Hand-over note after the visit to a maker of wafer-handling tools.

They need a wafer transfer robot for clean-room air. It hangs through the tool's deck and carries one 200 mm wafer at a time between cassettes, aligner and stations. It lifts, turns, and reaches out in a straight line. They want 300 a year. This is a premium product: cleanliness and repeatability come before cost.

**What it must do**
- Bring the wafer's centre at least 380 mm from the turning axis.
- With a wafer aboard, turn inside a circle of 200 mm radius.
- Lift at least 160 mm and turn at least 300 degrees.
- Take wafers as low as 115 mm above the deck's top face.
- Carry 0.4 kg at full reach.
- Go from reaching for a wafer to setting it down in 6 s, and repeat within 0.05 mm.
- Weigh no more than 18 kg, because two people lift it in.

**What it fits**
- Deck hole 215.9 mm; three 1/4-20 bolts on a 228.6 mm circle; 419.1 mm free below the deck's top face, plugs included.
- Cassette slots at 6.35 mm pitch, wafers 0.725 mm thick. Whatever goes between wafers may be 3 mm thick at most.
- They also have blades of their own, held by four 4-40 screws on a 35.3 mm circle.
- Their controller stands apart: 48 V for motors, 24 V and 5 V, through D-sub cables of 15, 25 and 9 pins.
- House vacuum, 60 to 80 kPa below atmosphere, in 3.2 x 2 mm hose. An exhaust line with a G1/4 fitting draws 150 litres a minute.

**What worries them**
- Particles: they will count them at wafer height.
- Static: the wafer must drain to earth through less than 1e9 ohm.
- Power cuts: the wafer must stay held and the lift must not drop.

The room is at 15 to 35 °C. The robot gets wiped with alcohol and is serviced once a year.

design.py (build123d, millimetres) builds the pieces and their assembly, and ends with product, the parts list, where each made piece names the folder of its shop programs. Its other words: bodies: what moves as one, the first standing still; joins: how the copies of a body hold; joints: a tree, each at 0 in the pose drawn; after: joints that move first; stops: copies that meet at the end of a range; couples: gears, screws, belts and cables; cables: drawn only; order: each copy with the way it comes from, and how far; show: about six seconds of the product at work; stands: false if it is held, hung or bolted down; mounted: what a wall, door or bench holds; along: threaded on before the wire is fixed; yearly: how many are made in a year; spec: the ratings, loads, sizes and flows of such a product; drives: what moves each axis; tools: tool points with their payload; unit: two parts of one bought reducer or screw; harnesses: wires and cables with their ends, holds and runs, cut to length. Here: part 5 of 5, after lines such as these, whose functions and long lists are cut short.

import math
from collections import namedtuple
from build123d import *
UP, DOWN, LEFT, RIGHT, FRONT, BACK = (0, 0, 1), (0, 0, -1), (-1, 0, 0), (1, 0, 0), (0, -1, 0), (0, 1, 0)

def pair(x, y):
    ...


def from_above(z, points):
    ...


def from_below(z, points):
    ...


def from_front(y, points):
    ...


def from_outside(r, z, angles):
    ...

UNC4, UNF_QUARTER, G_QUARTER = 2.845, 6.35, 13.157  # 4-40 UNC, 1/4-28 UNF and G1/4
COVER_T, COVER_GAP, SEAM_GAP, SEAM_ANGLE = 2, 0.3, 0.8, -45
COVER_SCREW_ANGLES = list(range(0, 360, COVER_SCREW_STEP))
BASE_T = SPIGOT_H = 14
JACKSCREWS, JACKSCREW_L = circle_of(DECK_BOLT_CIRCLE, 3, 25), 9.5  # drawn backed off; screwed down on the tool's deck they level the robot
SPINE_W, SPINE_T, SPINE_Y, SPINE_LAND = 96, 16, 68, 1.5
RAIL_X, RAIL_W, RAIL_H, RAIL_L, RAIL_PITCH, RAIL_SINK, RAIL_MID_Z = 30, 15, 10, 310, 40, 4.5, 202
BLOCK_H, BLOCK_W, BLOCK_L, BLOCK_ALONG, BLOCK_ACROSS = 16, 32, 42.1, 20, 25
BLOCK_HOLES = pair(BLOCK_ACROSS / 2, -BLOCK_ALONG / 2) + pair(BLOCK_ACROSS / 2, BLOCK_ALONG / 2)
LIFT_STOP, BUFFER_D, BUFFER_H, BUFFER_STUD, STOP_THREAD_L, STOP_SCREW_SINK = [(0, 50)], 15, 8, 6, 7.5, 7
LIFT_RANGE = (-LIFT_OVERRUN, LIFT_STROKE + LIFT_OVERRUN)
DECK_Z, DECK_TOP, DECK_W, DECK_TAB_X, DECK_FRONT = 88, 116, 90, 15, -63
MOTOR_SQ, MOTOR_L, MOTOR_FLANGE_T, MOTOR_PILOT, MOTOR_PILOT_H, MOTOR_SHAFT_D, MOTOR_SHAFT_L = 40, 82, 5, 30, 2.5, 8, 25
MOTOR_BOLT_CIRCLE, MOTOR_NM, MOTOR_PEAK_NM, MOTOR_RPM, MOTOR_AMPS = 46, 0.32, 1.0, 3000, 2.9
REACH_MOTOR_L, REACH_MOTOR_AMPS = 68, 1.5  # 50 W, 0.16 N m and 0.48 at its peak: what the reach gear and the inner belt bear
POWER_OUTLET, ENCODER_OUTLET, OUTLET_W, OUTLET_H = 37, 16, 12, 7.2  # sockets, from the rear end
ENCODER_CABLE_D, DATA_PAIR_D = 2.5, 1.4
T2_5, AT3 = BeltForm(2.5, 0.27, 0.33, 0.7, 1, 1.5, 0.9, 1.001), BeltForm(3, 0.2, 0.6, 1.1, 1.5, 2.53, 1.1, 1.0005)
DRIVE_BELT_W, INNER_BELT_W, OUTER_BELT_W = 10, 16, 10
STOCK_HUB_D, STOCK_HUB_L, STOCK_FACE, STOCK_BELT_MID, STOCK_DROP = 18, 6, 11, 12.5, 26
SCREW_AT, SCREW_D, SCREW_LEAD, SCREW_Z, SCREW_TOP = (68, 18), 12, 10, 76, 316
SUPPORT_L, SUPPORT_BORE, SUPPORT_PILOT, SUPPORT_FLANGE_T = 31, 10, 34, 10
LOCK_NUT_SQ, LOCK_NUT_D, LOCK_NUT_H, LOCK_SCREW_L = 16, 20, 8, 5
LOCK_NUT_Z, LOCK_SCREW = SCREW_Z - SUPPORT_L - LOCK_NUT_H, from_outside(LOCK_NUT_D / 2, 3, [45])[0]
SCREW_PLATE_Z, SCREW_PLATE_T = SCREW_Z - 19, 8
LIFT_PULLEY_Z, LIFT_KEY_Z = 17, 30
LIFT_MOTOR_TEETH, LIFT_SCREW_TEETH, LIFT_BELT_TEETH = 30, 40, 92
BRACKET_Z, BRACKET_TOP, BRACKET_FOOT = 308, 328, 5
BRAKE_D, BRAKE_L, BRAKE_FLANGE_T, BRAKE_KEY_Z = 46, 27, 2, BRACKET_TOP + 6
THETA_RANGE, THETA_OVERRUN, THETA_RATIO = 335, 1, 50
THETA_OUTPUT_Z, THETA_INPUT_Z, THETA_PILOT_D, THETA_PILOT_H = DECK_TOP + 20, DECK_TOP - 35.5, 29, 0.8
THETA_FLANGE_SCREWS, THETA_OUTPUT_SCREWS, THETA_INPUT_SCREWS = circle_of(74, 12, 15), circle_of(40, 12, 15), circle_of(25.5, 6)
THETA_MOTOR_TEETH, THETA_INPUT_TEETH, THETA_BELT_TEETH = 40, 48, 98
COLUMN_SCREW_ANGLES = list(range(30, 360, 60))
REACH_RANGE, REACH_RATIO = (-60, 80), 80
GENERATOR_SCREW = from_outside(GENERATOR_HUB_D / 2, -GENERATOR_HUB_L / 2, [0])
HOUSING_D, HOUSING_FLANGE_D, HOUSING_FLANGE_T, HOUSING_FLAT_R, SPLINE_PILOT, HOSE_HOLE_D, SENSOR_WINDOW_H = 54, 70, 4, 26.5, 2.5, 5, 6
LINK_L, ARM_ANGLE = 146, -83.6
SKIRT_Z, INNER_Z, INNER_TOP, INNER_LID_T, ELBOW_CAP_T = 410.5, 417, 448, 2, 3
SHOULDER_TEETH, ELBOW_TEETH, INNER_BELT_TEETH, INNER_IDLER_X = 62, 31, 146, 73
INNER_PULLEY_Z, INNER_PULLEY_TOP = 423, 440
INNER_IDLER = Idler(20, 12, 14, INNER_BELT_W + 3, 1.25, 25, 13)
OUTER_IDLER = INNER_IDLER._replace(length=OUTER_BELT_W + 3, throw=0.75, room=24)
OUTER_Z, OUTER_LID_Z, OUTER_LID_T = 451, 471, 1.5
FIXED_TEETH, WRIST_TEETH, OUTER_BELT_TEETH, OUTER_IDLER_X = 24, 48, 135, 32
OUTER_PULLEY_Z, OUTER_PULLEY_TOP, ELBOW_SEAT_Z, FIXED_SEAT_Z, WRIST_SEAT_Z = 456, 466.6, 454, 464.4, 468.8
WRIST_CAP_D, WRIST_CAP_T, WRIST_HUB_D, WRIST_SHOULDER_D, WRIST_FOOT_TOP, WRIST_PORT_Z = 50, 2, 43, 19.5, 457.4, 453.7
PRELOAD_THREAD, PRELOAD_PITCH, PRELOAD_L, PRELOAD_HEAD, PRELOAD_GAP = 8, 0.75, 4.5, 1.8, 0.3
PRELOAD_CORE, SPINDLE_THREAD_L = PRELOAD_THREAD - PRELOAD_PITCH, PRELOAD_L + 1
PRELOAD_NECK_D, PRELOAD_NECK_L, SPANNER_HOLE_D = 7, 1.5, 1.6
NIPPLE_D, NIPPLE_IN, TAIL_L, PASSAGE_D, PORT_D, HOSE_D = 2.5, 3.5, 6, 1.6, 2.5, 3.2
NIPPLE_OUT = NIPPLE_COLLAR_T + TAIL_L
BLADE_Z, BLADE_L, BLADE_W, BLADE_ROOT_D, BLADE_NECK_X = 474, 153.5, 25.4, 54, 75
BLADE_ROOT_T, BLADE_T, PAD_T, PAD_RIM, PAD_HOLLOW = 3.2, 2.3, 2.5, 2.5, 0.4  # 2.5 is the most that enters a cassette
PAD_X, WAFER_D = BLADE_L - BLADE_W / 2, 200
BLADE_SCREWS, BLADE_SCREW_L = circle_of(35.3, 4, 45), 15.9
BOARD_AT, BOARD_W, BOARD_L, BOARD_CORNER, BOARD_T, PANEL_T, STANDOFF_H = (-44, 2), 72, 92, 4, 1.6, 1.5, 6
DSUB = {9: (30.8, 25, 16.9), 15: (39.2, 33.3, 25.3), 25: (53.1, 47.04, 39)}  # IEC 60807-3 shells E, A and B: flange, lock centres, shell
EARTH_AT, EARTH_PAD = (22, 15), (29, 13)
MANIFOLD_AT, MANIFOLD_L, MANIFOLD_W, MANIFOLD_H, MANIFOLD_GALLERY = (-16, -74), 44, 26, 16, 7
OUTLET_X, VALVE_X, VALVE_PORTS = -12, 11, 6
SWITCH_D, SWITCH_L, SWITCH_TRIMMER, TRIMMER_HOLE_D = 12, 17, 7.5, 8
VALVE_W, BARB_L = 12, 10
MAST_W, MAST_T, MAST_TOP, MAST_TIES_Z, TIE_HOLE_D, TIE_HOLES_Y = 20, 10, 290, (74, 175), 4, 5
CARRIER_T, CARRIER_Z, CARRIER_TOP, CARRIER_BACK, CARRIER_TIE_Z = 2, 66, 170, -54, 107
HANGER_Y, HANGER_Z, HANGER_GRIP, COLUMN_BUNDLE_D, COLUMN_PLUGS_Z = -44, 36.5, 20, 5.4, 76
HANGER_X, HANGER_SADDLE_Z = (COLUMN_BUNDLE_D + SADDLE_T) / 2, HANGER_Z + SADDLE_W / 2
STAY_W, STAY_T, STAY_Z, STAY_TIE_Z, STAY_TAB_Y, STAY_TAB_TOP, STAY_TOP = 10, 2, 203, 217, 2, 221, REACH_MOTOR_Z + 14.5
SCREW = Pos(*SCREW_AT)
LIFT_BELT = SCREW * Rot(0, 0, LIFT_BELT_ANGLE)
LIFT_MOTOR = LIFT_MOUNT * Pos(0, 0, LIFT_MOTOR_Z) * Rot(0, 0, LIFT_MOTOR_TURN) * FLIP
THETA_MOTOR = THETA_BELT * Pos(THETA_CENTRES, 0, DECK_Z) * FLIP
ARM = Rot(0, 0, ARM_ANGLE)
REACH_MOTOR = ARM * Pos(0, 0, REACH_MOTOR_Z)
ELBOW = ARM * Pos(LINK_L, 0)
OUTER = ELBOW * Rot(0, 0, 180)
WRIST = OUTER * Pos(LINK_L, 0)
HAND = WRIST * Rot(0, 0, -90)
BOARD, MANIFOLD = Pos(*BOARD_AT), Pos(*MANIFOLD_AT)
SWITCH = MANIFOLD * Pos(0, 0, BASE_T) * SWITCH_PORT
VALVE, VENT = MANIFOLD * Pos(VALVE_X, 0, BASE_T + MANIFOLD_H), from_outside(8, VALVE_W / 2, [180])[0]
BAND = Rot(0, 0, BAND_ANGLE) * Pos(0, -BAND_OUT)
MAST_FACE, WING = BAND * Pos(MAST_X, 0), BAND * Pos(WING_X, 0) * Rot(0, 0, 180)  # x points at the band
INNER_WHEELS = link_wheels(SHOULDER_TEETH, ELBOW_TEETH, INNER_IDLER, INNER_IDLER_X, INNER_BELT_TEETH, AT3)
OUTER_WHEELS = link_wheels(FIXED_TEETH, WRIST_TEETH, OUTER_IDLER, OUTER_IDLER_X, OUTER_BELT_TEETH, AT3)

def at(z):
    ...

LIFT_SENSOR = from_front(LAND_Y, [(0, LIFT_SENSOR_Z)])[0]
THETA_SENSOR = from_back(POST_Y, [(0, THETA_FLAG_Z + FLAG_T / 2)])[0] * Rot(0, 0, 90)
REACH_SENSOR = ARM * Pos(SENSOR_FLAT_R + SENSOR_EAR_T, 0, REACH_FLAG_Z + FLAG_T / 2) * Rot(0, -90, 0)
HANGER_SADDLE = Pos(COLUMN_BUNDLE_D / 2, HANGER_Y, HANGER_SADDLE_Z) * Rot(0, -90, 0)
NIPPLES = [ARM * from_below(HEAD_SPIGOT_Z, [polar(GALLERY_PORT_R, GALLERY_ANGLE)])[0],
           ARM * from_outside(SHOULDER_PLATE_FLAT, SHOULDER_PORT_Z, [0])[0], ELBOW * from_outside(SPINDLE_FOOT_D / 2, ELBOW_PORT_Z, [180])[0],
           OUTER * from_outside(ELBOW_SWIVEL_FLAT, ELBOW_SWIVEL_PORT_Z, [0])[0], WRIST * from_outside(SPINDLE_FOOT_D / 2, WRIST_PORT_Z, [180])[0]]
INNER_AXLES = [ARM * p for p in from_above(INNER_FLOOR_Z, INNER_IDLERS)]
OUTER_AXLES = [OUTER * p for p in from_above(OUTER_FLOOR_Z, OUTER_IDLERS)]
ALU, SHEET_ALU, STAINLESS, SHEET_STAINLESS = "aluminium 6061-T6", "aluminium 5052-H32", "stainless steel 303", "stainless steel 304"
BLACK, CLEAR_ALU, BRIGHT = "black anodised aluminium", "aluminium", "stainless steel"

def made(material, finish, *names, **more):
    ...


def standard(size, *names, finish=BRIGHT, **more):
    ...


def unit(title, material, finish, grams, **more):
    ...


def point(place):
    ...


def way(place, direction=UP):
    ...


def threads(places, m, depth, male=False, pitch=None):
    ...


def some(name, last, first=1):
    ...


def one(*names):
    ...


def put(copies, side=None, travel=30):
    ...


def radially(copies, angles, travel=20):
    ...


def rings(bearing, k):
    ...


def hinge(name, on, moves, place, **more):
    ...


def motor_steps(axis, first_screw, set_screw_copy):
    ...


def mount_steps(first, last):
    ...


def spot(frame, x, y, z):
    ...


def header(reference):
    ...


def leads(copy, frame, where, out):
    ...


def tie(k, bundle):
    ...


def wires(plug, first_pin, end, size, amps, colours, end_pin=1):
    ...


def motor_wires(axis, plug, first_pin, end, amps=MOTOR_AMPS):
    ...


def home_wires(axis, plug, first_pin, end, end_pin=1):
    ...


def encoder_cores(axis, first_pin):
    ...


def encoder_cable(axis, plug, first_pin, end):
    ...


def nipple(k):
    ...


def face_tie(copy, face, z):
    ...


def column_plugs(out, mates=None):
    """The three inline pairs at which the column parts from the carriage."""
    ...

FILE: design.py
def motor_ends(axis, frame, length=MOTOR_L, **more):
    """The power plug goes in from the side, the encoder's from the rear."""
    case, y = f"{axis.title()} motor case-1", MOTOR_SQ / 2
    return {f"{axis} motor": {"on": case, "by": "Micro-Fit 2x2", "at": spot(frame, OUTLET_W / 2, y + 3.6, POWER_OUTLET - length), "out": way(frame, RIGHT), "row": way(frame), **more},
            f"{axis} encoder": {"on": case, "by": "JST GH 5", "at": spot(frame, 0, y + 3.2, ENCODER_OUTLET - length - OUTLET_H / 2), "out": way(frame, DOWN), "row": way(frame, RIGHT), **more}}


ON_THE_BENCH = {"after": "Stay screw-2"}  # before the reach drive goes into the column
HOSE = {"kind": "PU hose 3.2x2", "d": HOSE_D, "from": "hose in", "to": "hose out"}
MOTOR = "brushless servo motor 40 flange, 0.1 kW, 3000 rpm, 48 V, with encoder"
SMALL_MOTOR = "brushless servo motor 40 flange, 0.05 kW, 3000 rpm, 48 V, with encoder and shaft seal"
RAIL = "profile rail and carriage miniature 15, standard, 310 long, 4.61 kN"
BALL_SCREW = "ball screw and nut 12 x 10, thread 240 long, ends machined to order"
SUPPORT = "ball screw end bearing unit FK10, angular contact pair, bore 10, pilot 34"
BRAKE = "spring-applied brake 0.5 N m, 24 V 7 W, bore 6, 46 x 27, flange"
THETA_REDUCER = "strain wave reducer, hollow unit 17, 50 to 1, 16 N m, bore 19"
REACH_REDUCER = "strain wave reducer, cup component set 14, 80 to 1, 7.8 N m, Oldham hub with bore 8"
CONNECTORS = [f"Connector {pins}-1" for pins in DSUB]
IDLER_BODIES = [(link, k) for link in ("Inner", "Outer") for k in (1, 2)]

PAD = spot(HAND, PAD_X, 0, BLADE_Z + PAD_T)
NIPPLE_MOUTHS = [point(p * at(NIPPLE_OUT - 1)) for p in NIPPLES]
VACUUM_WAYS = [NIPPLE_MOUTHS[:2], NIPPLE_MOUTHS[2:4], [NIPPLE_MOUTHS[4], spot(HAND, PAD_X, 0, BLADE_Z + 1.5)]]  # through shoulder, elbow, and wrist with blade
LIFT_PER_TURN = SCREW_LEAD * LIFT_MOTOR_TEETH / LIFT_SCREW_TEETH
LIFT_N_PER_NM = 0.85 * 2000 * math.pi / LIFT_PER_TURN
THETA_GEARING = THETA_RATIO * THETA_INPUT_TEETH / THETA_MOTOR_TEETH

product = {
    "name": "Atmospheric wafer transfer robot",
    "yearly": 300,
    "pieces": {
        **made(ALU, BLACK, "Bottom plate", "Flange", "Column tube", "Column head", "Inner link", "Elbow cap", "Outer link", "Elbow flange", "Wrist pulley", "Reach flag"),
        **made(SHEET_ALU, BLACK, "Can cover", "Gap ring", "Inner lid", "Outer lid"),
        **made(ALU, CLEAR_ALU, "Spine", "Screw plate", "Long pillar", "Short pillar", "Lift motor plate", "Nut block", "Brake bracket", "Carriage plate", "Carriage deck",
               "Theta motor plate", "Theta pulley", "Stop post", "Stop ring", "Column foot", "Reach housing", "Motor adapter", "Pilot ring", "Shoulder pulley", "Shoulder plate", "Elbow pulley", "Fixed pulley",
               "Manifold", "Cable mast", "Cable hanger", "Lower stop pillar", "Upper stop pillar"),
        **made(STAINLESS, BRIGHT, "Cover key", "Reach shaft", "Inner eccentric", "Outer eccentric", "Elbow spacer", "Hub spacer", "Clamp ring"),
        **made(STAINLESS, BRIGHT, "Elbow spindle", threads=threads([at(FIXED_SEAT_Z - PRELOAD_GAP - INNER_Z)], PRELOAD_THREAD, SPINDLE_THREAD_L, pitch=PRELOAD_PITCH)),

        **made(STAINLESS, BRIGHT, "Wrist spindle", threads=threads([at(WRIST_SEAT_Z - PRELOAD_GAP - OUTER_Z + WRIST_CAP_T)], PRELOAD_THREAD, SPINDLE_THREAD_L, pitch=PRELOAD_PITCH)),
        **made(STAINLESS, BRIGHT, "Elbow preload screw", "Wrist preload screw", threads=threads([at(-PRELOAD_NECK_L)], PRELOAD_THREAD, PRELOAD_L - PRELOAD_NECK_L, True, PRELOAD_PITCH)),
        **made(SHEET_STAINLESS, BRIGHT, "Lift flag", "Theta flag", "Connector panel", "Cable stay", "Cable carrier"),
        **made("stainless spring steel 301", BRIGHT, "Seat ring"),
        **made(ALU, "dark grey paint", "Blade"),  # a static-dissipative PTFE coat
        **made(SHEET_ALU, "dark grey anodised aluminium", "Channel strip"),
        **made("acetal (POM)", "white plastic", "Cable liner", "Hanger saddle"),
        **made("PEEK ESD", "black plastic", "Elbow swivel", "Wrist swivel"),
        **made("rubber PU", "#c98a2b rubber", "Reach bumper", "Theta bumper"),
        **made("FR4", "green plastic", "Interface board"),

        **{f"{axis} motor case": unit(title, "aluminium and steel", "black paint", grams) for axis, title, grams in (("Lift", MOTOR, 435), ("Theta", MOTOR, 435), ("Reach", SMALL_MOTOR, 330))},
        **{f"{axis} motor shaft": unit(title, "steel C45", "steel", grams, threads=threads([at(MOTOR_SHAFT_L)], 3, 6))
           for axis, title, grams in (("Lift", MOTOR, 46), ("Theta", MOTOR, 46), ("Reach", SMALL_MOTOR, 35))},
        "Rail": unit(RAIL, "bearing steel", "ground steel", 329),
        "Rail block": unit(RAIL, "bearing steel", "ground steel", 59, threads=threads(from_front(-BLOCK_H, BLOCK_HOLES), 3, 4)),
        "Ball screw": unit(BALL_SCREW, "bearing steel", "bright steel", 243, threads=threads([at(SCREW_Z - SUPPORT_L + 3 - LIFT_PULLEY_Z)], SUPPORT_BORE, 12, True, 1)),
        "Ball nut": unit(BALL_SCREW, "bearing steel", "grey steel", 137),
        "Screw support housing": unit(SUPPORT, "steel C45", "blackened steel", 118),
        "Screw support inner": unit(SUPPORT, "bearing steel", "ground steel", 23),
        "Lock nut": unit("square bearing lock nut M10x1, 16 x 8, tapped M3 for its set screw", "steel C45", "blackened steel", 10,
                         threads=threads([at(LOCK_NUT_H)], SUPPORT_BORE, LOCK_NUT_H, pitch=1) + threads([LOCK_SCREW], 3, LOCK_SCREW_L)),
        "Lock nut screw": unit("socket set screw M3 x 5 with a brass tip", "alloy steel and brass", "blackened steel", 0.2, threads=threads([at(0)], 3, LOCK_SCREW_L, True)),
        "Brake body": unit(BRAKE, "mild steel S235", "zinc steel", 200),
        "Brake rotor": unit(BRAKE, "steel hub, aluminium disc with linings", "black linings", 13),
        "Theta reducer housing": unit(THETA_REDUCER, "alloy steel", "grey steel", 680),
        "Theta reducer output": unit(THETA_REDUCER, "bearing steel", "bright steel", 200, threads=threads(from_above(THETA_OUTPUT_Z - DECK_TOP, THETA_OUTPUT_SCREWS), 3, 4.5)),
        "Theta reducer input": unit(THETA_REDUCER, "alloy steel", "bright steel", 120, threads=threads(from_below(THETA_INPUT_Z - DECK_TOP, THETA_INPUT_SCREWS), 3, 4.5)),
        "Circular spline": unit(REACH_REDUCER, "cast iron", "grey steel", 45),
        "Flexspline": unit(REACH_REDUCER, "alloy steel", "bright steel", 18),
        "Wave generator": unit(REACH_REDUCER, "bearing steel", "bright steel", 27, threads=threads(GENERATOR_SCREW, 3, 3.3)),
        **{name: unit(f"timing pulley T2.5, {teeth} teeth, 10 mm belt, bore 8, keyway", "aluminium 6061", "aluminium", grams, threads=threads(from_outside(STOCK_HUB_D / 2, STOCK_HUB_L / 2, [0]), 3, 5))
           for name, teeth, grams in (("Lift motor pulley", LIFT_MOTOR_TEETH, 16), ("Lift screw pulley", LIFT_SCREW_TEETH, 28), ("Theta motor pulley", THETA_MOTOR_TEETH, 28))},
        **{f"{name} belt": unit(f"timing belt T2.5, polyurethane with steel cords, {DRIVE_BELT_W} wide, endless, {teeth * T2_5.pitch:g} long, {teeth} teeth", "rubber PU", "#cfc8b0 rubber", grams, flexible=True)
           for name, teeth, grams in (("Lift", LIFT_BELT_TEETH, 3.4), ("Theta", THETA_BELT_TEETH, 3.6))},
        **{f"{name} belt": unit(f"timing belt AT3, high-strength polyurethane with steel cords, {newtons} N, {width} wide, endless, {teeth * AT3.pitch} long, {teeth} teeth", "rubber PU", "#cfc8b0 rubber", grams, flexible=True)
           for name, teeth, width, newtons, grams in (("Inner", INNER_BELT_TEETH, INNER_BELT_W, 1000, 17), ("Outer", OUTER_BELT_TEETH, OUTER_BELT_W, 600, 10))},
        **{f"{link} idler {part}": unit(f"flanged smooth idler {idler.d}, bore {idler.bore}, on sealed ball bearings, {width} mm belt", "stainless steel", BRIGHT, grams)
           for link, idler, width, masses in (("Inner", INNER_IDLER, INNER_BELT_W, (16, 6)), ("Outer", OUTER_IDLER, OUTER_BELT_W, (11, 4))) for part, grams in zip(("wheel", "sleeve"), masses)},
        "Home sensor": unit("slotted optical sensor, 3.1 gap, 5 V, logic output, with leads", "PC", "black plastic", 2),
        **{f"Connector {pins}": unit(f"D-sub {pins} pin plug, upright, for boards, 4-40 inserts", "tinned steel and PBT", "zinc steel", grams, threads=threads(from_below(0, pair(DSUB[pins][1] / 2, 0)), UNC4, 5))
           for pins, grams in ((9, 6), (15, 8), (25, 12))},
        "Screw lock": unit("D-sub screw lock 4-40", "brass", "nickel", 0.7, threads=threads([at(0)], UNC4, 5.5, True) + threads([at(4.8)], UNC4, 4)),
        "Standoff": unit("brass board spacer M3, 6 high, with a stud of 6", "brass", "brass", 1.4, threads=threads([at(0)], 3, 6, True) + threads([at(STANDOFF_H)], 3, 4.5)),
        "Vacuum valve": unit("miniature solenoid valve 3/2 for vacuum, manifold mount with gasket, 24 V DC 1 W, normally open, with leads", "PBT and steel", "grey plastic", 14, threads=threads([VENT], 3, 3.5)),
        "Vent filter": unit("breather filter M3, sintered stainless steel, 0.5 micron", "stainless steel 316", BRIGHT, 1.2, threads=threads([at(0)], 3, 2.5, True)),
        "Vacuum switch": unit("adjustable vacuum switch 0 to -101 kPa, swivel port M5 with gasket, 24 V, with leads", "stainless steel and PBT", "grey plastic", 9, threads=threads([at(0)], 5, 4, True)),
        "Barb fitting": unit("miniature barb fitting M5 with gasket, hose 3.2 x 2", "stainless steel 303", BRIGHT, 1.9, threads=threads([at(0)], 5, 4, True)),
        "Head plug": unit("socket set screw M3 x 3, precoated with thread sealant", "stainless steel 304", BRIGHT, 0.1, threads=threads([at(0)], 3, 3, True)),
        "Tie mount": unit("screw-down cable tie mount 14.5 x 7, for M2.5", "PA6", "white plastic", 0.3),
        "Hose nipple": unit("press-in hose barb 2.5 with collar, hose 3.2 x 2", "stainless steel 303", BRIGHT, 0.27),
        "Lift buffer": unit("urethane buffer 15 x 8, 90 Shore A, on a steel plate with a stud M4 x 6", "rubber PU", "#c98a2b rubber", 3.5, threads=threads([at(0)], 4, BUFFER_STUD, True)),
        "Reach stop pin": unit("hardened dowel pin 6 m6 x 16, steel, ISO 8734", "hardened steel, 60 HRC", "ground steel", 3.5),
        "Shaft dowel": unit("hardened dowel pin 3 m6 x 12, steel, ISO 8734", "hardened steel, 60 HRC", "ground steel", 0.66),
        "Pulley key": unit("round-ended shaft key 2 x 2 x 10 to DIN 6885", "steel C45", "bright steel", 0.3),
        **{f"{name} key": unit("round-ended shaft key 2 x 2 x 8 to DIN 6885", "steel C45", "bright steel", 0.24) for name in ("Brake", "Hub")},
        "Wave washer": unit("wave spring washer for a bearing seat of 37, 36.6 x 31.4 x 0.4, 50 N", "spring steel", "bright steel", 0.87, flexible=True),
        "Shoulder contact washer": unit("wave spring washer 31.6 x 28 x 0.2, 2 high when free, 4 N", "stainless spring steel 301", BRIGHT, 0.27, flexible=True),
        "Swivel contact washer": unit("wave spring washer 15.5 x 12 x 0.1, 1.3 high when free, 3.5 N", "stainless spring steel 301", BRIGHT, 0.06, flexible=True),
        "Generator washer": unit("large or penny washer ISO7093 M3.5, 11 x 0.8, zinc steel", "mild steel S235", "zinc steel", 0.53),
        "Earth washer": unit("serrated lock washer M4, DIN 6798 A, 4.3 x 8", "stainless steel 304", BRIGHT, 0.15),
        "Shim ring": unit("shim ring 26 x 37 x 0.5, steel, DIN 988", "steel strip, cold rolled", "steel", 2.1),
        "Circlip": unit("shaft circlip DIN 471 8 x 0.8, groove 7.6 x 0.9", "spring steel", "blackened steel", 0.2, flexible=True),
        "Jackscrew": unit("socket set screw 1/4-28 UNF x 3/8, self-locking by a nylon patch", "stainless steel 304", BRIGHT, 1.8, threads=threads([at(0)], UNF_QUARTER, JACKSCREW_L, True)),
        "Blade screw": unit("socket cap screw 4-40 UNC x 5/8", "stainless steel 304", BRIGHT, 1, threads=threads([at(0)], UNC4, BLADE_SCREW_L, True)),
        "Swivel screw": unit("ultra-low head socket screw M2 x 5, head 4 x 0.5", "stainless steel 304", BRIGHT, 0.15, threads=threads([at(0)], 2, 5, True)),
        **{f"{name} bearing {ring}": {"bought": f"BEARING {size}"} for name, size in (("Screw", 608), ("Shoulder", 6804)) for ring in ("inner", "outer")},
        **{f"{name} bearing {ring}": unit(title, "bearing steel", "ground steel", grams) for name, title, masses in (
            ("Gear", "sealed ball bearing 6805-2RS, 25 x 37 x 7", (8, 14)),
            ("Elbow", "angular contact ball bearing 71801, 12 x 21 x 5, one of a pair matched back to back, light preload", (2, 4)),
            ("Wrist", "angular contact ball bearing 71803, 17 x 26 x 5, one of a pair matched back to back, light preload", (3, 5))) for ring, grams in zip(("inner", "outer"), masses)},
        **standard("ORING 22x1.5", "Shaft seal", finish="black rubber", material="rubber FKM"),
        **standard("ORING 38x1", "Spline seal", finish="black rubber", material="rubber FKM"),
        **standard("ORING 32x1.5", "Pilot seal", finish="black rubber", material="rubber FKM"),
        **standard("ORING 27x1.5", "Motor seal", finish="black rubber", material="rubber FKM"),
        **standard("ORING 4.5x1", "Face seal", finish="black rubber", material="rubber FKM"),
        **standard("ORING 4x2", "Blade seal", finish="black rubber", material="rubber FKM"),
        **standard("ORING 3.2x1", "Swivel seal", finish="black rubber", material="rubber FKM"),
        **standard("ISO10642 M2x6", "Elbow spindle screw", "Outer lid screw"),
        **standard("ISO10642 M2x8", "Cover key screw"),
        **standard("ISO10642 M2.5x6", "Inner lid screw", "Wrist spindle screw", "Tie mount screw"),
        **standard("ISO10642 M2.5x8", "Cover screw", "Elbow cap screw"),
        **standard("ISO10642 M2.5x10", "Shoulder rim screw", "Hub screw"),
        **standard("ISO10642 M3x8", "Gap ring screw"),
        **standard("ISO10642 M3x10", "Column screw"),
        **standard("ISO10642 M3x14", "Outer idler screw"),
        **standard("ISO10642 M3x16", "Shaft screw"),
        **standard("ISO10642 M3x20", "Inner idler screw"),
        **standard("ISO10642 M3x25", "Shoulder pulley screw"),
        **standard("ISO4762 M2x16", "Valve screw"),
        **standard("ISO4762 M2.5x6", "Sensor screw", "Flag screw", "Stay screw"),
        **standard("ISO4762 M3x5", "Board screw"),
        **standard("ISO4762 M3x6", "Generator end screw", "Carrier screw"),
        **standard("ISO4762 M4x10 12.9", "Flexspline screw", finish="blackened steel"),
        **standard("ISO4762 M3x10", "Block screw", "Housing screw"),
        **standard("ISO4762 M3x12", "Rail screw", "Theta reducer screw"),
        **standard("ISO4762 M3x16", "Theta pulley screw", "Foot screw", "Saddle screw"),
        **standard("ISO4762 M3x20 12.9", "Spline screw", finish="blackened steel"),
        **standard("ISO4762 M3x25", "Manifold screw", "Hanger screw"),
        **standard("ISO4762 M3x35", "Brake screw"),
        **standard("ISO4762 M4x10", "Motor screw", "Earth screw"),
        **standard("ISO4762 M4x12", "Bracket screw", "Reach motor screw", "Stop pillar screw"),
        **standard("ISO4762 M4x16", "Ball nut screw", "Support screw", "Theta plate screw", "Mast screw"),
        **standard("ISO4762 M4x20", "Nut block screw"),
        **standard("ISO4762 M4x40", "Short pillar screw"),
        **standard("ISO4762 M4x60", "Long pillar screw"),
        **standard("ISO4762 M5x12", "Deck screw"),
        **standard("ISO4762 M5x55", "Post screw"),
        **standard("ISO4762 M6x20", "Lower spine screw"),
        **standard("ISO4762 M6x30", "Upper spine screw"),
        **standard("ISO4026 M3x3", "Flag set screw", "Generator set screw"),
        **standard("ISO4026 M3x4", "Pulley set screw"),
        **standard("ISO4026 M4x8", "Levelling screw"),
        **standard("ISO2338 4x12", "Deck dowel", "Block dowel"),
        **standard("ISO2338 5x16", "Spine dowel"),
        **standard("ISO2338 4x28", "Nut block dowel"),
        **standard("ISO7089 M4", "Washer"),
    },
    "bodies": {
        "frame": one("Bottom plate", "Spine", "Flange"),
        "carriage": one("Carriage plate", "Carriage deck", "Ball nut", "Nut block", "Lift flag", "Theta reducer housing", "Theta motor plate", "Theta motor case", "Theta belt", "Stop post", "Cable hanger")
        + some("Rail block", 4) + some("Block screw", 16) + some("Deck screw", 4) + some("Deck dowel", 2) + some("Ball nut screw", 6) + some("Nut block screw", 4) + some("Nut block dowel", 2) + some("Flag screw", 2)
        + some("Theta reducer screw", 12) + some("Theta plate screw", 2) + some("Washer", 4, 3) + some("Motor screw", 8, 5) + some("Post screw", 2) + ["Home sensor-2"] + some("Sensor screw", 4, 3)
        + one("Cable carrier", "Hanger saddle") + some("Carrier screw", 2) + some("Saddle screw", 2) + some("Hanger screw", 2) + some("Block dowel", 2)
        + ["Tie mount-8", "Tie mount screw-8"],
        "column": one("Column tube", "Theta reducer output", "Column foot", "Theta flag", "Stop ring", "Cable liner", "Column head", "Head plug", "Hose nipple", "Reach housing",
                      "Circular spline", "Motor adapter", "Pilot ring", "Reach motor case", "Shoulder pulley", "Cable stay", "Wave washer", "Shim ring", "Shoulder bearing outer", "Gear bearing outer",
                      "Pilot seal", "Motor seal", "Reach stop pin")
        + ["Tie mount-9", "Tie mount screw-9"] + some("Theta bumper", 2) + some("Stay screw", 2) + some("Foot screw", 12) + some("Flag screw", 5, 3) + some("Column screw", 12) + some("Shaft seal", 2) + some("Spline seal", 2)
        + some("Housing screw", 4) + some("Spline screw", 6) + some("Reach motor screw", 4) + some("Shoulder pulley screw", 6) + ["Home sensor-3"] + some("Sensor screw", 6, 5),
        "inner link": one("Inner link", "Reach shaft", "Reach flag", "Flag set screw", "Flexspline", "Clamp ring", "Inner lid", "Shoulder plate", "Face seal", "Inner belt", "Elbow cap", "Elbow spindle",
                          "Elbow spacer", "Fixed pulley", "Elbow preload screw", "Shoulder bearing inner", "Gear bearing inner", "Shoulder contact washer", "Swivel contact washer")
        + some("Reach bumper", 2) + some("Flexspline screw", 6) + some("Inner lid screw", 5) + some("Shaft screw", 4) + some("Shaft dowel", 2) + some("Shoulder rim screw", 5)
        + some("Inner idler sleeve", 2) + some("Inner eccentric", 2) + some("Inner idler screw", 2) + some("Elbow cap screw", 6) + some("Elbow spindle screw", 2) + some("Elbow bearing inner", 2)
        + some("Hose nipple", 3, 2),
        "outer link": one("Outer link", "Elbow pulley", "Elbow flange", "Hub key", "Outer lid", "Elbow swivel", "Swivel seal", "Outer belt", "Wrist spindle", "Hub spacer", "Wrist preload screw")
        + some("Elbow bearing outer", 2) + some("Hub screw", 6) + some("Outer lid screw", 4) + some("Swivel screw", 2) + some("Outer idler sleeve", 2) + some("Outer eccentric", 2)
        + some("Outer idler screw", 2) + some("Wrist spindle screw", 4) + some("Wrist bearing inner", 2) + some("Hose nipple", 5, 4) + ["Swivel contact washer-2"],
        "blade": one("Blade", "Channel strip", "Seat ring", "Wrist pulley", "Wrist swivel", "Blade seal") + ["Swivel seal-2"] + some("Wrist bearing outer", 2) + some("Blade screw", 4) + some("Levelling screw", 3),
        "ball screw": one("Ball screw", "Screw support inner", "Lock nut", "Lock nut screw", "Pulley key", "Lift screw pulley", "Pulley set screw", "Screw bearing inner", "Circlip", "Brake rotor", "Brake key"),
        "lift rotor": one("Lift motor shaft", "Lift motor pulley") + ["Pulley set screw-2"],
        "theta input shaft": one("Theta reducer input", "Theta pulley") + some("Theta pulley screw", 6),
        "theta rotor": one("Theta motor shaft", "Theta motor pulley") + ["Pulley set screw-3"],
        "reach rotor": one("Reach motor shaft", "Wave generator", "Generator set screw", "Generator washer", "Generator end screw"),
        **{f"{link.lower()} wheel {k}": [f"{link} idler wheel-{k}"] for link, k in IDLER_BODIES},
    },
    # Besides these joins, set screws, preload screws, the buffers' studs and all screws in what turns get a medium thread locker
    "joins": [
        *[[c, "Spine-1", "press"] for c in some("Spine dowel", 4)],
        *[[c, "Carriage deck-1", "press"] for c in some("Deck dowel", 2)],
        *[[c, "Reach shaft-1", "press"] for c in some("Shaft dowel", 2)],
        *[[c, "Carriage plate-1", "press"] for c in some("Block dowel", 2)],
        ["Gear bearing inner-1", "Reach shaft-1", "press"], ["Shoulder bearing outer-1", "Column head-1", "press"],  # their other rings slide
        *[[c, f"{joint} pulley-1", "glue"] for joint in ("Elbow", "Wrist") for c in some(f"{joint} bearing outer", 2)],  # a press fit would change a pair's preload
        *[[c, seat, "press"] for c, seat in zip(some("Hose nipple", 5), one("Column head", "Shoulder plate", "Elbow spindle", "Elbow swivel", "Wrist spindle"))],
        ["Screw bearing inner-1", "Ball screw-1", "press"], ["Circlip-1", "Ball screw-1", "snap"], ["Reach stop pin-1", "Column head-1", "press"], ["Cable liner-1", "Column foot-1", "snap"],
        *[[c, "Stop ring-1", "glue"] for c in some("Theta bumper", 2)],  # only at the pocket's end, so that the rest can slide as it is squeezed
        *[[c, "Nut block-1", "glue"] for c in some("Nut block dowel", 2)],  # pushed in by hand with a weak retaining compound, so that no blow reaches the rails
        ["Channel strip-1", "Blade-1", "glue"], ["Elbow flange-1", "Elbow pulley-1", "glue"], *[[c, "Inner link-1", "glue"] for c in some("Reach bumper", 2)],
        *[[c, "Interface board-1", "solder"] for c in CONNECTORS],
    ],
    "joints": [
        {"name": "lift", "type": "slide", "on": "frame", "moves": "carriage", "at": [RAIL_X, SPINE_Y - RAIL_H / 2, DECK_TOP], "axis": list(UP), "range": list(LIFT_RANGE)},
        hinge("theta", "carriage", "column", at(THETA_OUTPUT_Z - 8), range=[-THETA_RANGE / 2, THETA_RANGE / 2]),
        hinge("reach", "column", "inner link", at(INNER_PULLEY_TOP - 3), range=list(REACH_RANGE)),
        hinge("elbow", "inner link", "outer link", ELBOW * at(OUTER_Z)),
        hinge("wrist", "outer link", "blade", WRIST * at(OUTER_PULLEY_TOP)),
        hinge("lift screw", "frame", "ball screw", SCREW * at(SCREW_PLATE_Z)),
        hinge("lift motor", "frame", "lift rotor", LIFT_MOTOR),
        hinge("theta input", "carriage", "theta input shaft", at(DECK_TOP)),
        hinge("theta motor", "carriage", "theta rotor", THETA_MOTOR),
        hinge("reach motor", "column", "reach rotor", REACH_MOTOR),
        *[hinge(f"{link.lower()} idler {k}", f"{link.lower()} link", f"{link.lower()} wheel {k}", p * at(4)) for (link, k), p in zip(IDLER_BODIES, INNER_AXLES + OUTER_AXLES)],
    ],
    "stops": [{"joint": "lift", "at": end, "between": ["Carriage plate-1", buffer]} for end, buffer in zip(LIFT_RANGE, some("Lift buffer", 2))],
    "couples": [
        {"follows": "lift screw", "drive": "lift", "ratio": -360 / SCREW_LEAD, "between": one("Ball screw", "Ball nut"), "unit": True},
        {"follows": "lift motor", "drive": "lift screw", "ratio": LIFT_SCREW_TEETH / LIFT_MOTOR_TEETH, "between": one("Lift motor pulley", "Lift screw pulley"), "belt": "Lift belt-1"},
        {"follows": "theta input", "drive": "theta", "ratio": -THETA_RATIO, "between": one("Theta reducer input", "Theta reducer output"), "unit": True},
        {"follows": "theta motor", "drive": "theta input", "ratio": THETA_INPUT_TEETH / THETA_MOTOR_TEETH, "between": one("Theta motor pulley", "Theta pulley"), "belt": "Theta belt-1"},
        {"follows": "reach motor", "drive": "reach", "ratio": -REACH_RATIO, "between": one("Wave generator", "Flexspline"), "unit": True},
        # The shoulder pulley stands on the column and the fixed pulley on the inner link; each belt walks round its pulley as the link swings.
        {"follows": "elbow", "drive": "reach", "ratio": -SHOULDER_TEETH / ELBOW_TEETH, "between": one("Elbow pulley", "Shoulder pulley"), "belt": "Inner belt-1"},
        {"follows": "wrist", "drive": "elbow", "ratio": -FIXED_TEETH / WRIST_TEETH, "between": one("Wrist pulley", "Fixed pulley"), "belt": "Outer belt-1"},
        # No belt is crossed: the idlers turn the other way because they run on its back
        *[{"follows": f"{link.lower()} idler {k}", "drive": drive.lower(), "ratio": round(wheels[2][2] / wheels[1][2], 2), "between": [f"{link} idler wheel-{k}", f"{drive} pulley-1"], "belt": f"{link} belt-1", "crossed": True}
          for link, drive, wheels in (("Inner", "Elbow", INNER_WHEELS), ("Outer", "Wrist", OUTER_WHEELS)) for k in (1, 2)],
    ],
    # Theta's peak and both torques of reach are the reducers' ratings. Those of reach put 263 and 777 N in the inner belt, and the motor's own peak 845, of the 1000 N that it bears.
    # The outer belt bears 600 N. With the rated load at full reach, theta's peak puts 200 in it; with the blade stalled on a cassette, theta's rated torque 180 and its peak 490.
    # Such a stall puts 420 and, for a moment, 1140 N in the inner belt, whose cords break at about 4000.
    # A theta bumper gives 180 N m a radian. A hit at full speed, reach and load, 2.75 J, ends after 10 degrees at 31 N m. If the motor drives on at its peak, it ends after 26 degrees
    # at 80 N m, 2.1 kN on the post, and the reducer sees 68 at most, of the 70 that it bears in a crash.
    "drives": [
        {"joint": "lift", "by": one("Lift motor case", "Lift motor shaft"), "rated": round(MOTOR_NM * LIFT_N_PER_NM), "peak": round(MOTOR_PEAK_NM * LIFT_N_PER_NM), "speed": MOTOR_RPM / 60 * LIFT_PER_TURN, "brake": True},
        {"joint": "theta", "by": one("Theta motor case", "Theta motor shaft"), "rated": round(0.65 * MOTOR_NM * THETA_GEARING, 1), "peak": 34, "speed": 6 * MOTOR_RPM / THETA_GEARING, "brake": False},
        {"joint": "reach", "by": one("Reach motor case", "Reach motor shaft"), "rated": 7.8, "peak": 23, "speed": 6 * MOTOR_RPM / REACH_RATIO, "brake": False},
    ],
    "tools": [{"on": "Blade-1", "at": PAD, "payload_kg": 0.45}],
    # The controller stands apart; its lines end at the three plugs in the bottom plate.
    # 15 pins: its 48 V drives to the lift, theta and reach motors, 2.9 A a phase, by J5 and J4; earth to the earth screw by J12.
    # 25 pins: 5 V to three serial encoders, 0.15 A each, and three home sensors, 20 mA each, and their signals, by J7, J11 and J6.
    # 9 pins: 24 V, fused at 1 A, to the brake, 0.3 A, by J8; to the valve, 42 mA, by J9; to the vacuum switch, 20 mA, by J10.
    # Vacuum, -80 kPa: inlet, valve, switch, hose, rotary joint, reach shaft, the links' hoses and swivels, blade, pad.
    # The valve passes vacuum at rest and vents the pad only while it is driven: a power cut, a pulled plug or an open fuse leaves the wafer gripped.
    # Static drains from the pad in under 1e9 ohm: the blade's coat, its screws, wrist pulley, dissipative swivel, contact washer, wrist spindle, outer link and lid, swivel, contact washer,
    # elbow spindle, inner link, shoulder plate, contact washer, the bearing's outer ring, column head, and the reach motor's earth core. The seats and threads on this way are bare.
    "harnesses": [
        # Over the lift's stroke its wires, cables and hose are laminated side by side: the band, 22 x 3.2, is stiff sideways and rolls on a radius of 26 at least, ten times the screened cables' diameter.
        {"name": "Carriage harness", "after": "Post screw-2",
         "ends": {"power": header("J4"), "feedback": {**header("J6"), "fitted_in_place": True}, **motor_ends("theta", THETA_MOTOR), **column_plugs(UP),
                  "theta home": leads("Home sensor-2", THETA_SENSOR, (0, 3.15, 1.5), BACK),
                  "hose in": {"on": "Barb fitting-2", "by": "fitting", "at": spot(MANIFOLD, OUTLET_X, 0, BASE_T + MANIFOLD_H + BARB_L), "out": list(UP)}},
         "holds": {"mast foot": face_tie("Cable mast-1", MAST_FACE, MAST_TIES_Z[0]), "mast top": face_tie("Cable mast-1", MAST_FACE, MAST_TIES_Z[1]),
                   "carrier": face_tie("Cable carrier-1", WING, CARRIER_TIE_Z), "deck side": tie(8, 4.3)},
         "runs": [["power", 50, "mast foot"], ["feedback", 80, [-68, -28, 48], "mast foot"], ["hose in", 54, "mast foot"], ["mast foot", 100, "mast top"],
                  {"via": ["mast top", 275, spot(MAST_FACE, 5, 0, 225), spot(BAND, 0, 0, 258), *[spot(WING, 6, 0, z) for z in (225, 180, 140)], "carrier"], "cover": "bonded"},
                  ["carrier", 26, "column power"], ["carrier", 26, "column signals"], ["carrier", 33, "column hose"],
                  ["carrier", 115, [-16, -68, 72], [-30, -46, 74], "deck side"], ["deck side", 45, "theta motor"], ["deck side", 112, [-42, -33, 160], [-55, -28, 177], "theta encoder"], ["deck side", 60, "theta home"]],
         "wires": motor_wires("theta", "power", 1, "theta motor") + motor_wires("reach", "power", 5, "column power", REACH_MOTOR_AMPS)
         + home_wires("theta", "feedback", 6, "theta home") + home_wires("reach", "feedback", 14, "column signals", 6),
         "cables": [encoder_cable("theta", "feedback", 1, "theta encoder"), encoder_cable("reach", "feedback", 9, "column signals"), {**HOSE, "to": "column hose"}]},
        # Loose fine wires and one thin screened pair twist along 150 mm of the column's axis: 1120 degrees a metre, where the pair bears 1280. The hose has 270 mm.
        # Its plugs pass the liner: unplugged, and with the saddle open, the reach drive lifts out and the theta belt comes off.
        {"name": "Column harness", "after": "@reach drive",
         "ends": {**column_plugs(DOWN, "Carriage harness"), **motor_ends("reach", REACH_MOTOR, REACH_MOTOR_L, **ON_THE_BENCH),
                  "reach home": leads("Home sensor-3", REACH_SENSOR, (0, 3.15, 1.2), BACK), "hose out": {**nipple(1), **ON_THE_BENCH}},
         "holds": {"fork": {"at": [0, HANGER_Y - 16, HANGER_SADDLE_Z], "along": list(BACK)},
                   "hanger": {"by": "Hanger saddle-1", "at": point(HANGER_SADDLE * at(COLUMN_BUNDLE_D / 2)), "along": list(BACK), "after": "Hanger saddle-1"},
                   "stay": {"tie": "Cable stay-1", "at": [0, 0, STAY_TIE_Z], "along": list(UP), **ON_THE_BENCH},
                   "wire tape": {"by": "tape", "on": "Motor adapter-1", "at": spot(REACH_MOTOR, HOUSING_D / 2 + 1, 0, 10), "along": list(UP), **ON_THE_BENCH}, "hose tie": {**tie(9, HOSE_D), **ON_THE_BENCH}},
         "runs": [["column power", 29, "fork"], ["column signals", 36, "fork"], ["column hose", 44, "fork"], ["fork", 16, "hanger", 212, [0, -4, 54], [0, 0, 150], "stay"],
                  ["stay", 85, spot(ARM, 22, 20, 255), "reach motor"], ["stay", 50, "reach encoder"],
                  ["stay", 120, spot(ARM, 23, 0, 245), "wire tape", 65, "reach home"], ["hanger", 325, [0, -4, 52], [-3, 0, 150], spot(ARM, 0, -26, 245), "hose tie", 85, spot(ARM, -22, -22, 360), "hose out"]],
         "wires": motor_wires("reach", "column power", 1, "reach motor", REACH_MOTOR_AMPS) + home_wires("reach", "column signals", 6, "reach home")
         + wires("column signals", 1, "reach encoder", "AWG28 PTFE flex", 0.15, {"+5V": "red", "0V": "black"}),
         "cables": [{"kind": "3x0.05 screened robot cable", "d": DATA_PAIR_D, "from": "column signals", "to": "reach encoder", "cores": encoder_cores("reach", 1)[2:]}, {**HOSE, "from": "column hose"}]},
        {"name": "Lift motor harness", "after": "Short pillar screw-2",
         "ends": {"power": header("J5"), "feedback": header("J7"), "valve plug": header("J9"), **motor_ends("lift", LIFT_MOTOR),
                  "valve": leads("Vacuum valve-1", MANIFOLD, (VALVE_X + 20, 0, BASE_T + MANIFOLD_H + VALVE_W - 0.5), UP)},
         "holds": {"base": tie(1, 4.6), "motor tape": {"by": "tape", "on": "Lift motor case-1", "at": spot(LIFT_MOTOR, 0, (MOTOR_SQ + ENCODER_CABLE_D) / 2 + 0.1, -25), "along": list(DOWN)}},
         "runs": [["lift motor", 105, [44, -80, 70], [26, -80, 48], [20, -66, 24], "base"], ["lift encoder", 125, [30, -79, 134], [27, -89, 112], "motor tape", 75, [23, -72, 34], "base"],
                  ["valve", 45, [19, -64, 40], "base"], ["base", 70, [-10, -42, 30], "power"], ["base", 90, "feedback"], ["base", 55, [4, -30, 24], "valve plug"]],
         "wires": motor_wires("lift", "power", 1, "lift motor") + wires("valve plug", 1, "valve", "AWG26", 0.05, {"+24V": "red", "VALVE": "black"}),
         "cables": [encoder_cable("lift", "feedback", 1, "lift encoder")]},
        {"name": "Brake lead", "after": "Brake screw-3",
         "ends": {"plug": header("J8"), "brake": leads("Brake body-1", SCREW, (0, BRAKE_D / 2, BRACKET_TOP + 18), BACK)},
         "holds": {name: tie(k, 2.8) for k, name in enumerate(("base", "low", "middle", "high"), 2)},
         "runs": [["plug", 50, "base", 75, [52, 66, 22], "low", 117, "middle", 117, "high", 89, [62, 66, 319], "brake"]],
         "wires": wires("plug", 1, "brake", "AWG24", 0.3, {"+24V": "red", "BRAKE": "black"})},
        {"name": "Lift home lead", "after": "Board screw-4",
         "ends": {"plug": header("J11"), "lift home": leads("Home sensor-1", LIFT_SENSOR, (-4, -3.15, 1.5), FRONT)},
         "holds": {"low": tie(6, 1.7), "high": tie(7, 1.7)},
         "runs": [["plug", 45, [-14, 54, 18], "low", 46, "high", 31, "lift home"]], "wires": home_wires("lift", "plug", 1, "lift home")},
        {"name": "Vacuum switch lead", "after": "Manifold screw-2",
         "ends": {"plug": header("J10"), "switch": leads("Vacuum switch-1", SWITCH, (-SWITCH_D / 2, 0, SWITCH_TRIMMER), LEFT)},
         "runs": [["plug", 62, "switch"]], "wires": wires("plug", 1, "switch", "AWG26", 0.02, {"+24V": "brown", "GND": "blue", "HELD": "black"})},
        {"name": "Earth lead", "after": "Board screw-4",
         "ends": {"pad": {**header("J12"), "out": list(UP)}, "ring": {"on": "Earth screw-1", "by": "ring M4", "at": [*EARTH_AT, BASE_T], "out": list(LEFT), "row": list(UP)}},
         "runs": [["pad", 40, "ring"]], "wires": wires("pad", 1, "ring", "0.75 mm2", 0, {"PE": "green-yellow"})},
        # The links' hoses have no slack, so that they stay between the strands of the belts. Each is pushed onto its spindle's nipple in plain view, before the hub covers it.
        {"name": "Inner link hose", "after": "@shoulder plate", "ends": {"hose in": nipple(2), "hose out": {**nipple(3), "after": "@elbow spindle"}}, "runs": [["hose in", 106, "hose out"]], "cables": [HOSE]},
        {"name": "Outer link hose", "after": "@elbow swivel", "ends": {"hose in": nipple(4), "hose out": {**nipple(5), "after": "@wrist spindle"}}, "runs": [["hose in", 111, "hose out"]], "cables": [HOSE]},
    ],
    "order": [
        put("Bottom plate-1"),
        {"group": "spine", "steps": [
            put("Spine-1"), put(some("Spine dowel", 2), DOWN), put(some("Spine dowel", 4, 3), UP), put(some("Rail", 2), FRONT), put(some("Rail screw", 16), FRONT),
            put("Home sensor-1", FRONT), put(some("Sensor screw", 2), FRONT)]},
        put("@spine", UP), put(some("Lower spine screw", 4), DOWN), *mount_steps(1, 7),
        {"group": "board", "steps": [put("Interface board-1"), put(CONNECTORS, DOWN)]},
        put("Connector panel-1", UP), put(some("Standoff", 4), UP), put("@board", UP), put(some("Screw lock", 6), DOWN), put(some("Board screw", 4), UP),
        put("Earth washer-1", UP), put("Earth screw-1", UP),
        {"group": "valve", "steps": [put("Vacuum valve-1"), put("Vent filter-1", LEFT)]},
        {"group": "vacuum block", "steps": [
            put("Manifold-1"), put("Barb fitting-1", DOWN), put("Barb fitting-2", UP), put("Vacuum switch-1", LEFT), put("@valve", UP), put(some("Valve screw", 2), UP)]},
        put("@vacuum block", UP), put(some("Manifold screw", 2), UP, 40), put("Cable mast-1", UP), put(some("Mast screw", 2), DOWN),
        # The screw takes its line from the rails: the nut's screws are drawn tight with the carriage up at the top bearing, then the long pillars' with it at the bottom.
        {"group": "screw unit", "steps": [
            put(one("Ball screw", "Ball nut")), put(rings("Screw", 1), UP), put("Circlip-1", UP),  # pressed by its inner ring, with the screw's bare lower end on the anvil
            put("Nut block-1", UP, 250), put(some("Ball nut screw", 6), DOWN, 90), put("Screw plate-1", DOWN, 60),
            put(one("Screw support housing", "Screw support inner"), DOWN, 70), put("Lock nut-1", DOWN, 40), put("Lock nut screw-1", way(LOCK_SCREW)), put(some("Support screw", 4), DOWN, 50),
            put("Pulley key-1", way(LIFT_BELT, BACK)), put("Lift screw pulley-1", DOWN), put("Pulley set screw-1", way(LIFT_BELT, RIGHT)), put("Lift belt-1", DOWN)]},
        {"group": "lift motor unit", "steps": motor_steps("Lift", 1, "Pulley set screw-2")},
        put(some("Long pillar", 3) + some("Short pillar", 2), UP), put("@screw unit", UP, 360), put(some("Long pillar screw", 3), UP, 70),
        put("@lift motor unit", UP, 60), put(some("Washer", 2), UP), put(some("Short pillar screw", 2), UP, 50),
        {"group": "theta motor unit", "steps": motor_steps("Theta", 5, "Pulley set screw-3")},
        {"group": "carriage plate", "steps": [put("Carriage plate-1"), put(some("Block dowel", 2), BACK)]},
        {"group": "carriage", "steps": [
            put("Carriage deck-1"), put(some("Deck dowel", 2), BACK), put("@carriage plate", BACK), put(some("Deck screw", 4), BACK), put("Lift flag-1", BACK), put(some("Flag screw", 2), BACK),
            put(some("Rail block", 4), BACK), put(some("Block screw", 16), FRONT),
            put(one("Theta reducer housing", "Theta reducer output", "Theta reducer input"), UP, 100), put(some("Theta reducer screw", 12), UP, 70),
            put("Theta pulley-1", DOWN, 40), put(some("Theta pulley screw", 6), DOWN, 40), put("@theta motor unit", LEFT, 40), put("Theta belt-1", DOWN),
            put(some("Washer", 4, 3), DOWN), put(some("Theta plate screw", 2), DOWN, 50),
            put("Cable hanger-1", DOWN), put(some("Hanger screw", 2), DOWN, 60), put("Cable carrier-1", RIGHT), put(some("Carrier screw", 2), RIGHT), *mount_steps(8, 8)]},
        put("Lower stop pillar-1", UP), put("Stop pillar screw-1", DOWN), put("Lift buffer-1", UP), put("@carriage", UP, 340), put(some("Nut block dowel", 2), RIGHT, 50), put(some("Nut block screw", 4), RIGHT, 50),
        put("Brake bracket-1", UP, 70), put(some("Bracket screw", 2), RIGHT), put("Brake key-1", way(LIFT_BELT, BACK)),
        put(one("Brake body", "Brake rotor"), UP), put(some("Brake screw", 3), UP, 40),
        {"group": "stop ring", "steps": [put("Stop ring-1"), put(some("Theta bumper", 2), UP)]},
        {"group": "foot", "steps": [put("Column foot-1"), put("@stop ring", DOWN, 60), put("Theta flag-1", DOWN), put(some("Flag screw", 5, 3), DOWN), put("Cable liner-1", UP, 140)]},
        put("@foot", UP, 110), put(some("Foot screw", 12), UP, 50),
        {"group": "post", "steps": [put("Stop post-1"), put("Home sensor-2", BACK), put(some("Sensor screw", 4, 3), BACK)]},
        {"put": ["@post"], "path": [[0, -10, 0], [0, 0, 80]]}, put(some("Post screw", 2), UP, 60),
        put("Column tube-1", UP), *radially(some("Column screw", 6), [ARM_ANGLE + a for a in COLUMN_SCREW_ANGLES], 11),
        {"group": "pilot ring", "steps": [put("Pilot ring-1"), put("Pilot seal-1", UP), put("Motor seal-1", DOWN)]},
        {"group": "reach motor unit", "steps": [
            put(one("Reach motor case", "Reach motor shaft")), put("@pilot ring", UP), put("Wave generator-1", UP), put("Generator washer-1", UP), put("Generator end screw-1", UP),
            put("Generator set screw-1", way(ARM, RIGHT))]},
        {"group": "reach shaft", "steps": [
            put("Reach shaft-1"), put(some("Shaft dowel", 2), UP), put(rings("Gear", 1), UP, 90), put("Flexspline-1", DOWN), put("Clamp ring-1", DOWN), put(some("Flexspline screw", 6), DOWN, 40)]},

        {"group": "head", "steps": [
            put("Column head-1"), put("Head plug-1", way(ARM, LEFT)), put("Hose nipple-1", DOWN), put("Reach stop pin-1", UP, 40), put("Shaft seal-1", DOWN), put("Shaft seal-2", UP, 40), put(rings("Shoulder", 1), UP)]},
        {"group": "reach drive", "steps": [
            put("Reach housing-1"), put("Shim ring-1", DOWN, 40), put("Wave washer-1", DOWN, 40), put("@reach shaft", DOWN, 115),
            put("Spline seal-1", DOWN), put("Circular spline-1", DOWN), put("Spline seal-2", DOWN), put("Motor adapter-1", DOWN), put(some("Spline screw", 6), DOWN, 40),
            put("Reach flag-1", UP, 70), put("Flag set screw-1", way(ARM, RIGHT)), put("Home sensor-3", way(ARM, RIGHT)), put(some("Sensor screw", 6, 5), way(ARM, RIGHT)),
            put("@head", UP, 60), put(some("Housing screw", 4), DOWN, 95), put("@reach motor unit", DOWN), put(some("Reach motor screw", 4), DOWN, 90),
            *mount_steps(9, 9), put("Cable stay-1", way(ARM, BACK)), put(some("Stay screw", 2), way(ARM, BACK))]},
        put("@reach drive", UP, 210), *radially(some("Column screw", 12, 7), [ARM_ANGLE + a for a in COLUMN_SCREW_ANGLES]),
        {"put": one("Hanger saddle"), "path": [[-40, 0, 0], [0, -80, 0]]}, {"put": some("Saddle screw", 2), "path": [[-20, 0, 0], [0, 0, 8], [0, -80, 0]]},
        {"group": "flange", "steps": [put("Flange-1"), put("Upper stop pillar-1", DOWN), put("Stop pillar screw-2", UP), put("Lift buffer-2", DOWN)]},
        put("@flange", UP, 100), put(some("Upper spine screw", 4), UP, 40), put(some("Jackscrew", 3), UP), put("Gap ring-1", UP, 60), put(some("Gap ring screw", 6), UP),
        # Each link is built on the bench with its hub, which slides on by hand.
        {"group": "elbow hub", "steps": [
            put("Elbow pulley-1"), put("Hub key-1", way(ARM, RIGHT)), put("Elbow flange-1", UP), put(rings("Elbow", 2), DOWN, 40), put("Hub spacer-1", DOWN), put("Elbow spacer-1", DOWN), put(rings("Elbow", 1), DOWN)]},
        {"group": "elbow spindle", "steps": [put("Elbow spindle-1"), put("Hose nipple-3", way(ARM, LEFT))]},
        {"group": "inner link", "steps": [
            put("Inner link-1"), put(some("Reach bumper", 2), DOWN), put("@elbow spindle", DOWN, 50),
            put("Elbow cap-1", DOWN), put(some("Elbow cap screw", 6) + some("Elbow spindle screw", 2), DOWN),
            put("Inner belt-1", UP, 45), put("@elbow hub", UP, 45), put("Fixed pulley-1", UP), put("Elbow preload screw-1", UP)]},
        {"group": "shoulder plate", "steps": [put("Shoulder plate-1"), put("Hose nipple-2", way(ARM, RIGHT))]},
        put("@inner link", UP, 40), put("Shoulder pulley-1", UP), put(some("Shoulder pulley screw", 6), UP, 40),
        put("Face seal-1", UP), put("Shoulder contact washer-1", UP), put("@shoulder plate", UP), put(some("Shaft screw", 4) + some("Shoulder rim screw", 5), UP),
        *[put([f"Inner idler wheel-{k}", f"Inner idler sleeve-{k}"], UP) for k in (1, 2)], put(some("Inner eccentric", 2), UP), put(some("Inner idler screw", 2), UP),
        {"put": one("Inner lid"), "path": [way(ARM, (-30, 0, 0)), [0, 0, 30]]}, put(some("Inner lid screw", 5), UP),
        {"group": "wrist hub", "steps": [put("Wrist pulley-1"), put(rings("Wrist", 2), DOWN), put(rings("Wrist", 1), DOWN)]},
        {"group": "wrist spindle", "steps": [put("Wrist spindle-1"), put("Hose nipple-5", way(OUTER, LEFT))]},
        {"group": "outer link", "steps": [
            put("Outer link-1"), put("@wrist spindle", DOWN), put(some("Wrist spindle screw", 4), DOWN), put("@wrist hub", UP), put("Wrist preload screw-1", UP)]},
        {"group": "elbow swivel", "steps": [put("Elbow swivel-1"), put("Hose nipple-4", way(OUTER, RIGHT)), put("Swivel seal-1", DOWN)]},
        {"group": "wrist swivel", "steps": [put("Wrist swivel-1"), put("Swivel seal-2", DOWN)]},
        {"group": "blade", "steps": [put("Blade-1"), put("Channel strip-1", DOWN), put(some("Levelling screw", 3), UP)]},
        put("@outer link", UP), put(some("Hub screw", 6), UP), put("Outer belt-1", UP),
        *[put([f"Outer idler wheel-{k}", f"Outer idler sleeve-{k}"], UP) for k in (1, 2)], put(some("Outer eccentric", 2), UP), put(some("Outer idler screw", 2), UP),
        put(some("Swivel contact washer", 2), UP), put("@elbow swivel", UP), put("Outer lid-1", UP), put(some("Swivel screw", 2), UP), put(some("Outer lid screw", 4), UP),
        put("@wrist swivel", UP), put("Blade seal-1", UP), put("Seat ring-1", UP), put("@blade", UP), put(some("Blade screw", 4), UP),
        *radially(some("Can cover", 2), (SEAM_ANGLE + 90, SEAM_ANGLE + 270), 140), put(some("Cover key", 2), DOWN), put(some("Cover key screw", 2), DOWN),
        *radially(some("Cover screw", 24), 2 * COVER_SCREW_ANGLES),
    ],
    "show": [
        {"move": {"reach": 65, "lift": 20}, "seconds": 1.0}, {"move": {"lift": 30}, "seconds": 0.3}, {"move": {"reach": -29}, "seconds": 0.9},
        {"move": {"theta": -100, "lift": 170}, "seconds": 1.2}, {"move": {"reach": 65}, "seconds": 0.9}, {"move": {"lift": 160}, "seconds": 0.3},
        {"move": {"reach": 0}, "seconds": 0.7}, {"move": {"theta": 0, "lift": 0}, "seconds": 1.1},
    ],
    "stands": False, "mounted": ["Flange-1"],  # in service it hangs through the tool's deck
    "spec": {"grams": 15900, "wafer": WAFER_D, "volts": 48, "watts": 300, "range_c": [15, 35],
             "size": [None, None, 485],
             "mates": [["Flange-1", "PCD 228.6"], ["Wrist pulley-1", "PCD 35.3"], ["Bottom plate-1", "G1/4"]],
             "loads": [{"on": "Blade-1", "newtons": 4.4, "way": list(DOWN), "at": PAD}],
             "flows": [{"of": "air", "bar": -0.8, "in": start, "out": end, "bore": 1} for start, end in VACUUM_WAYS]},
}
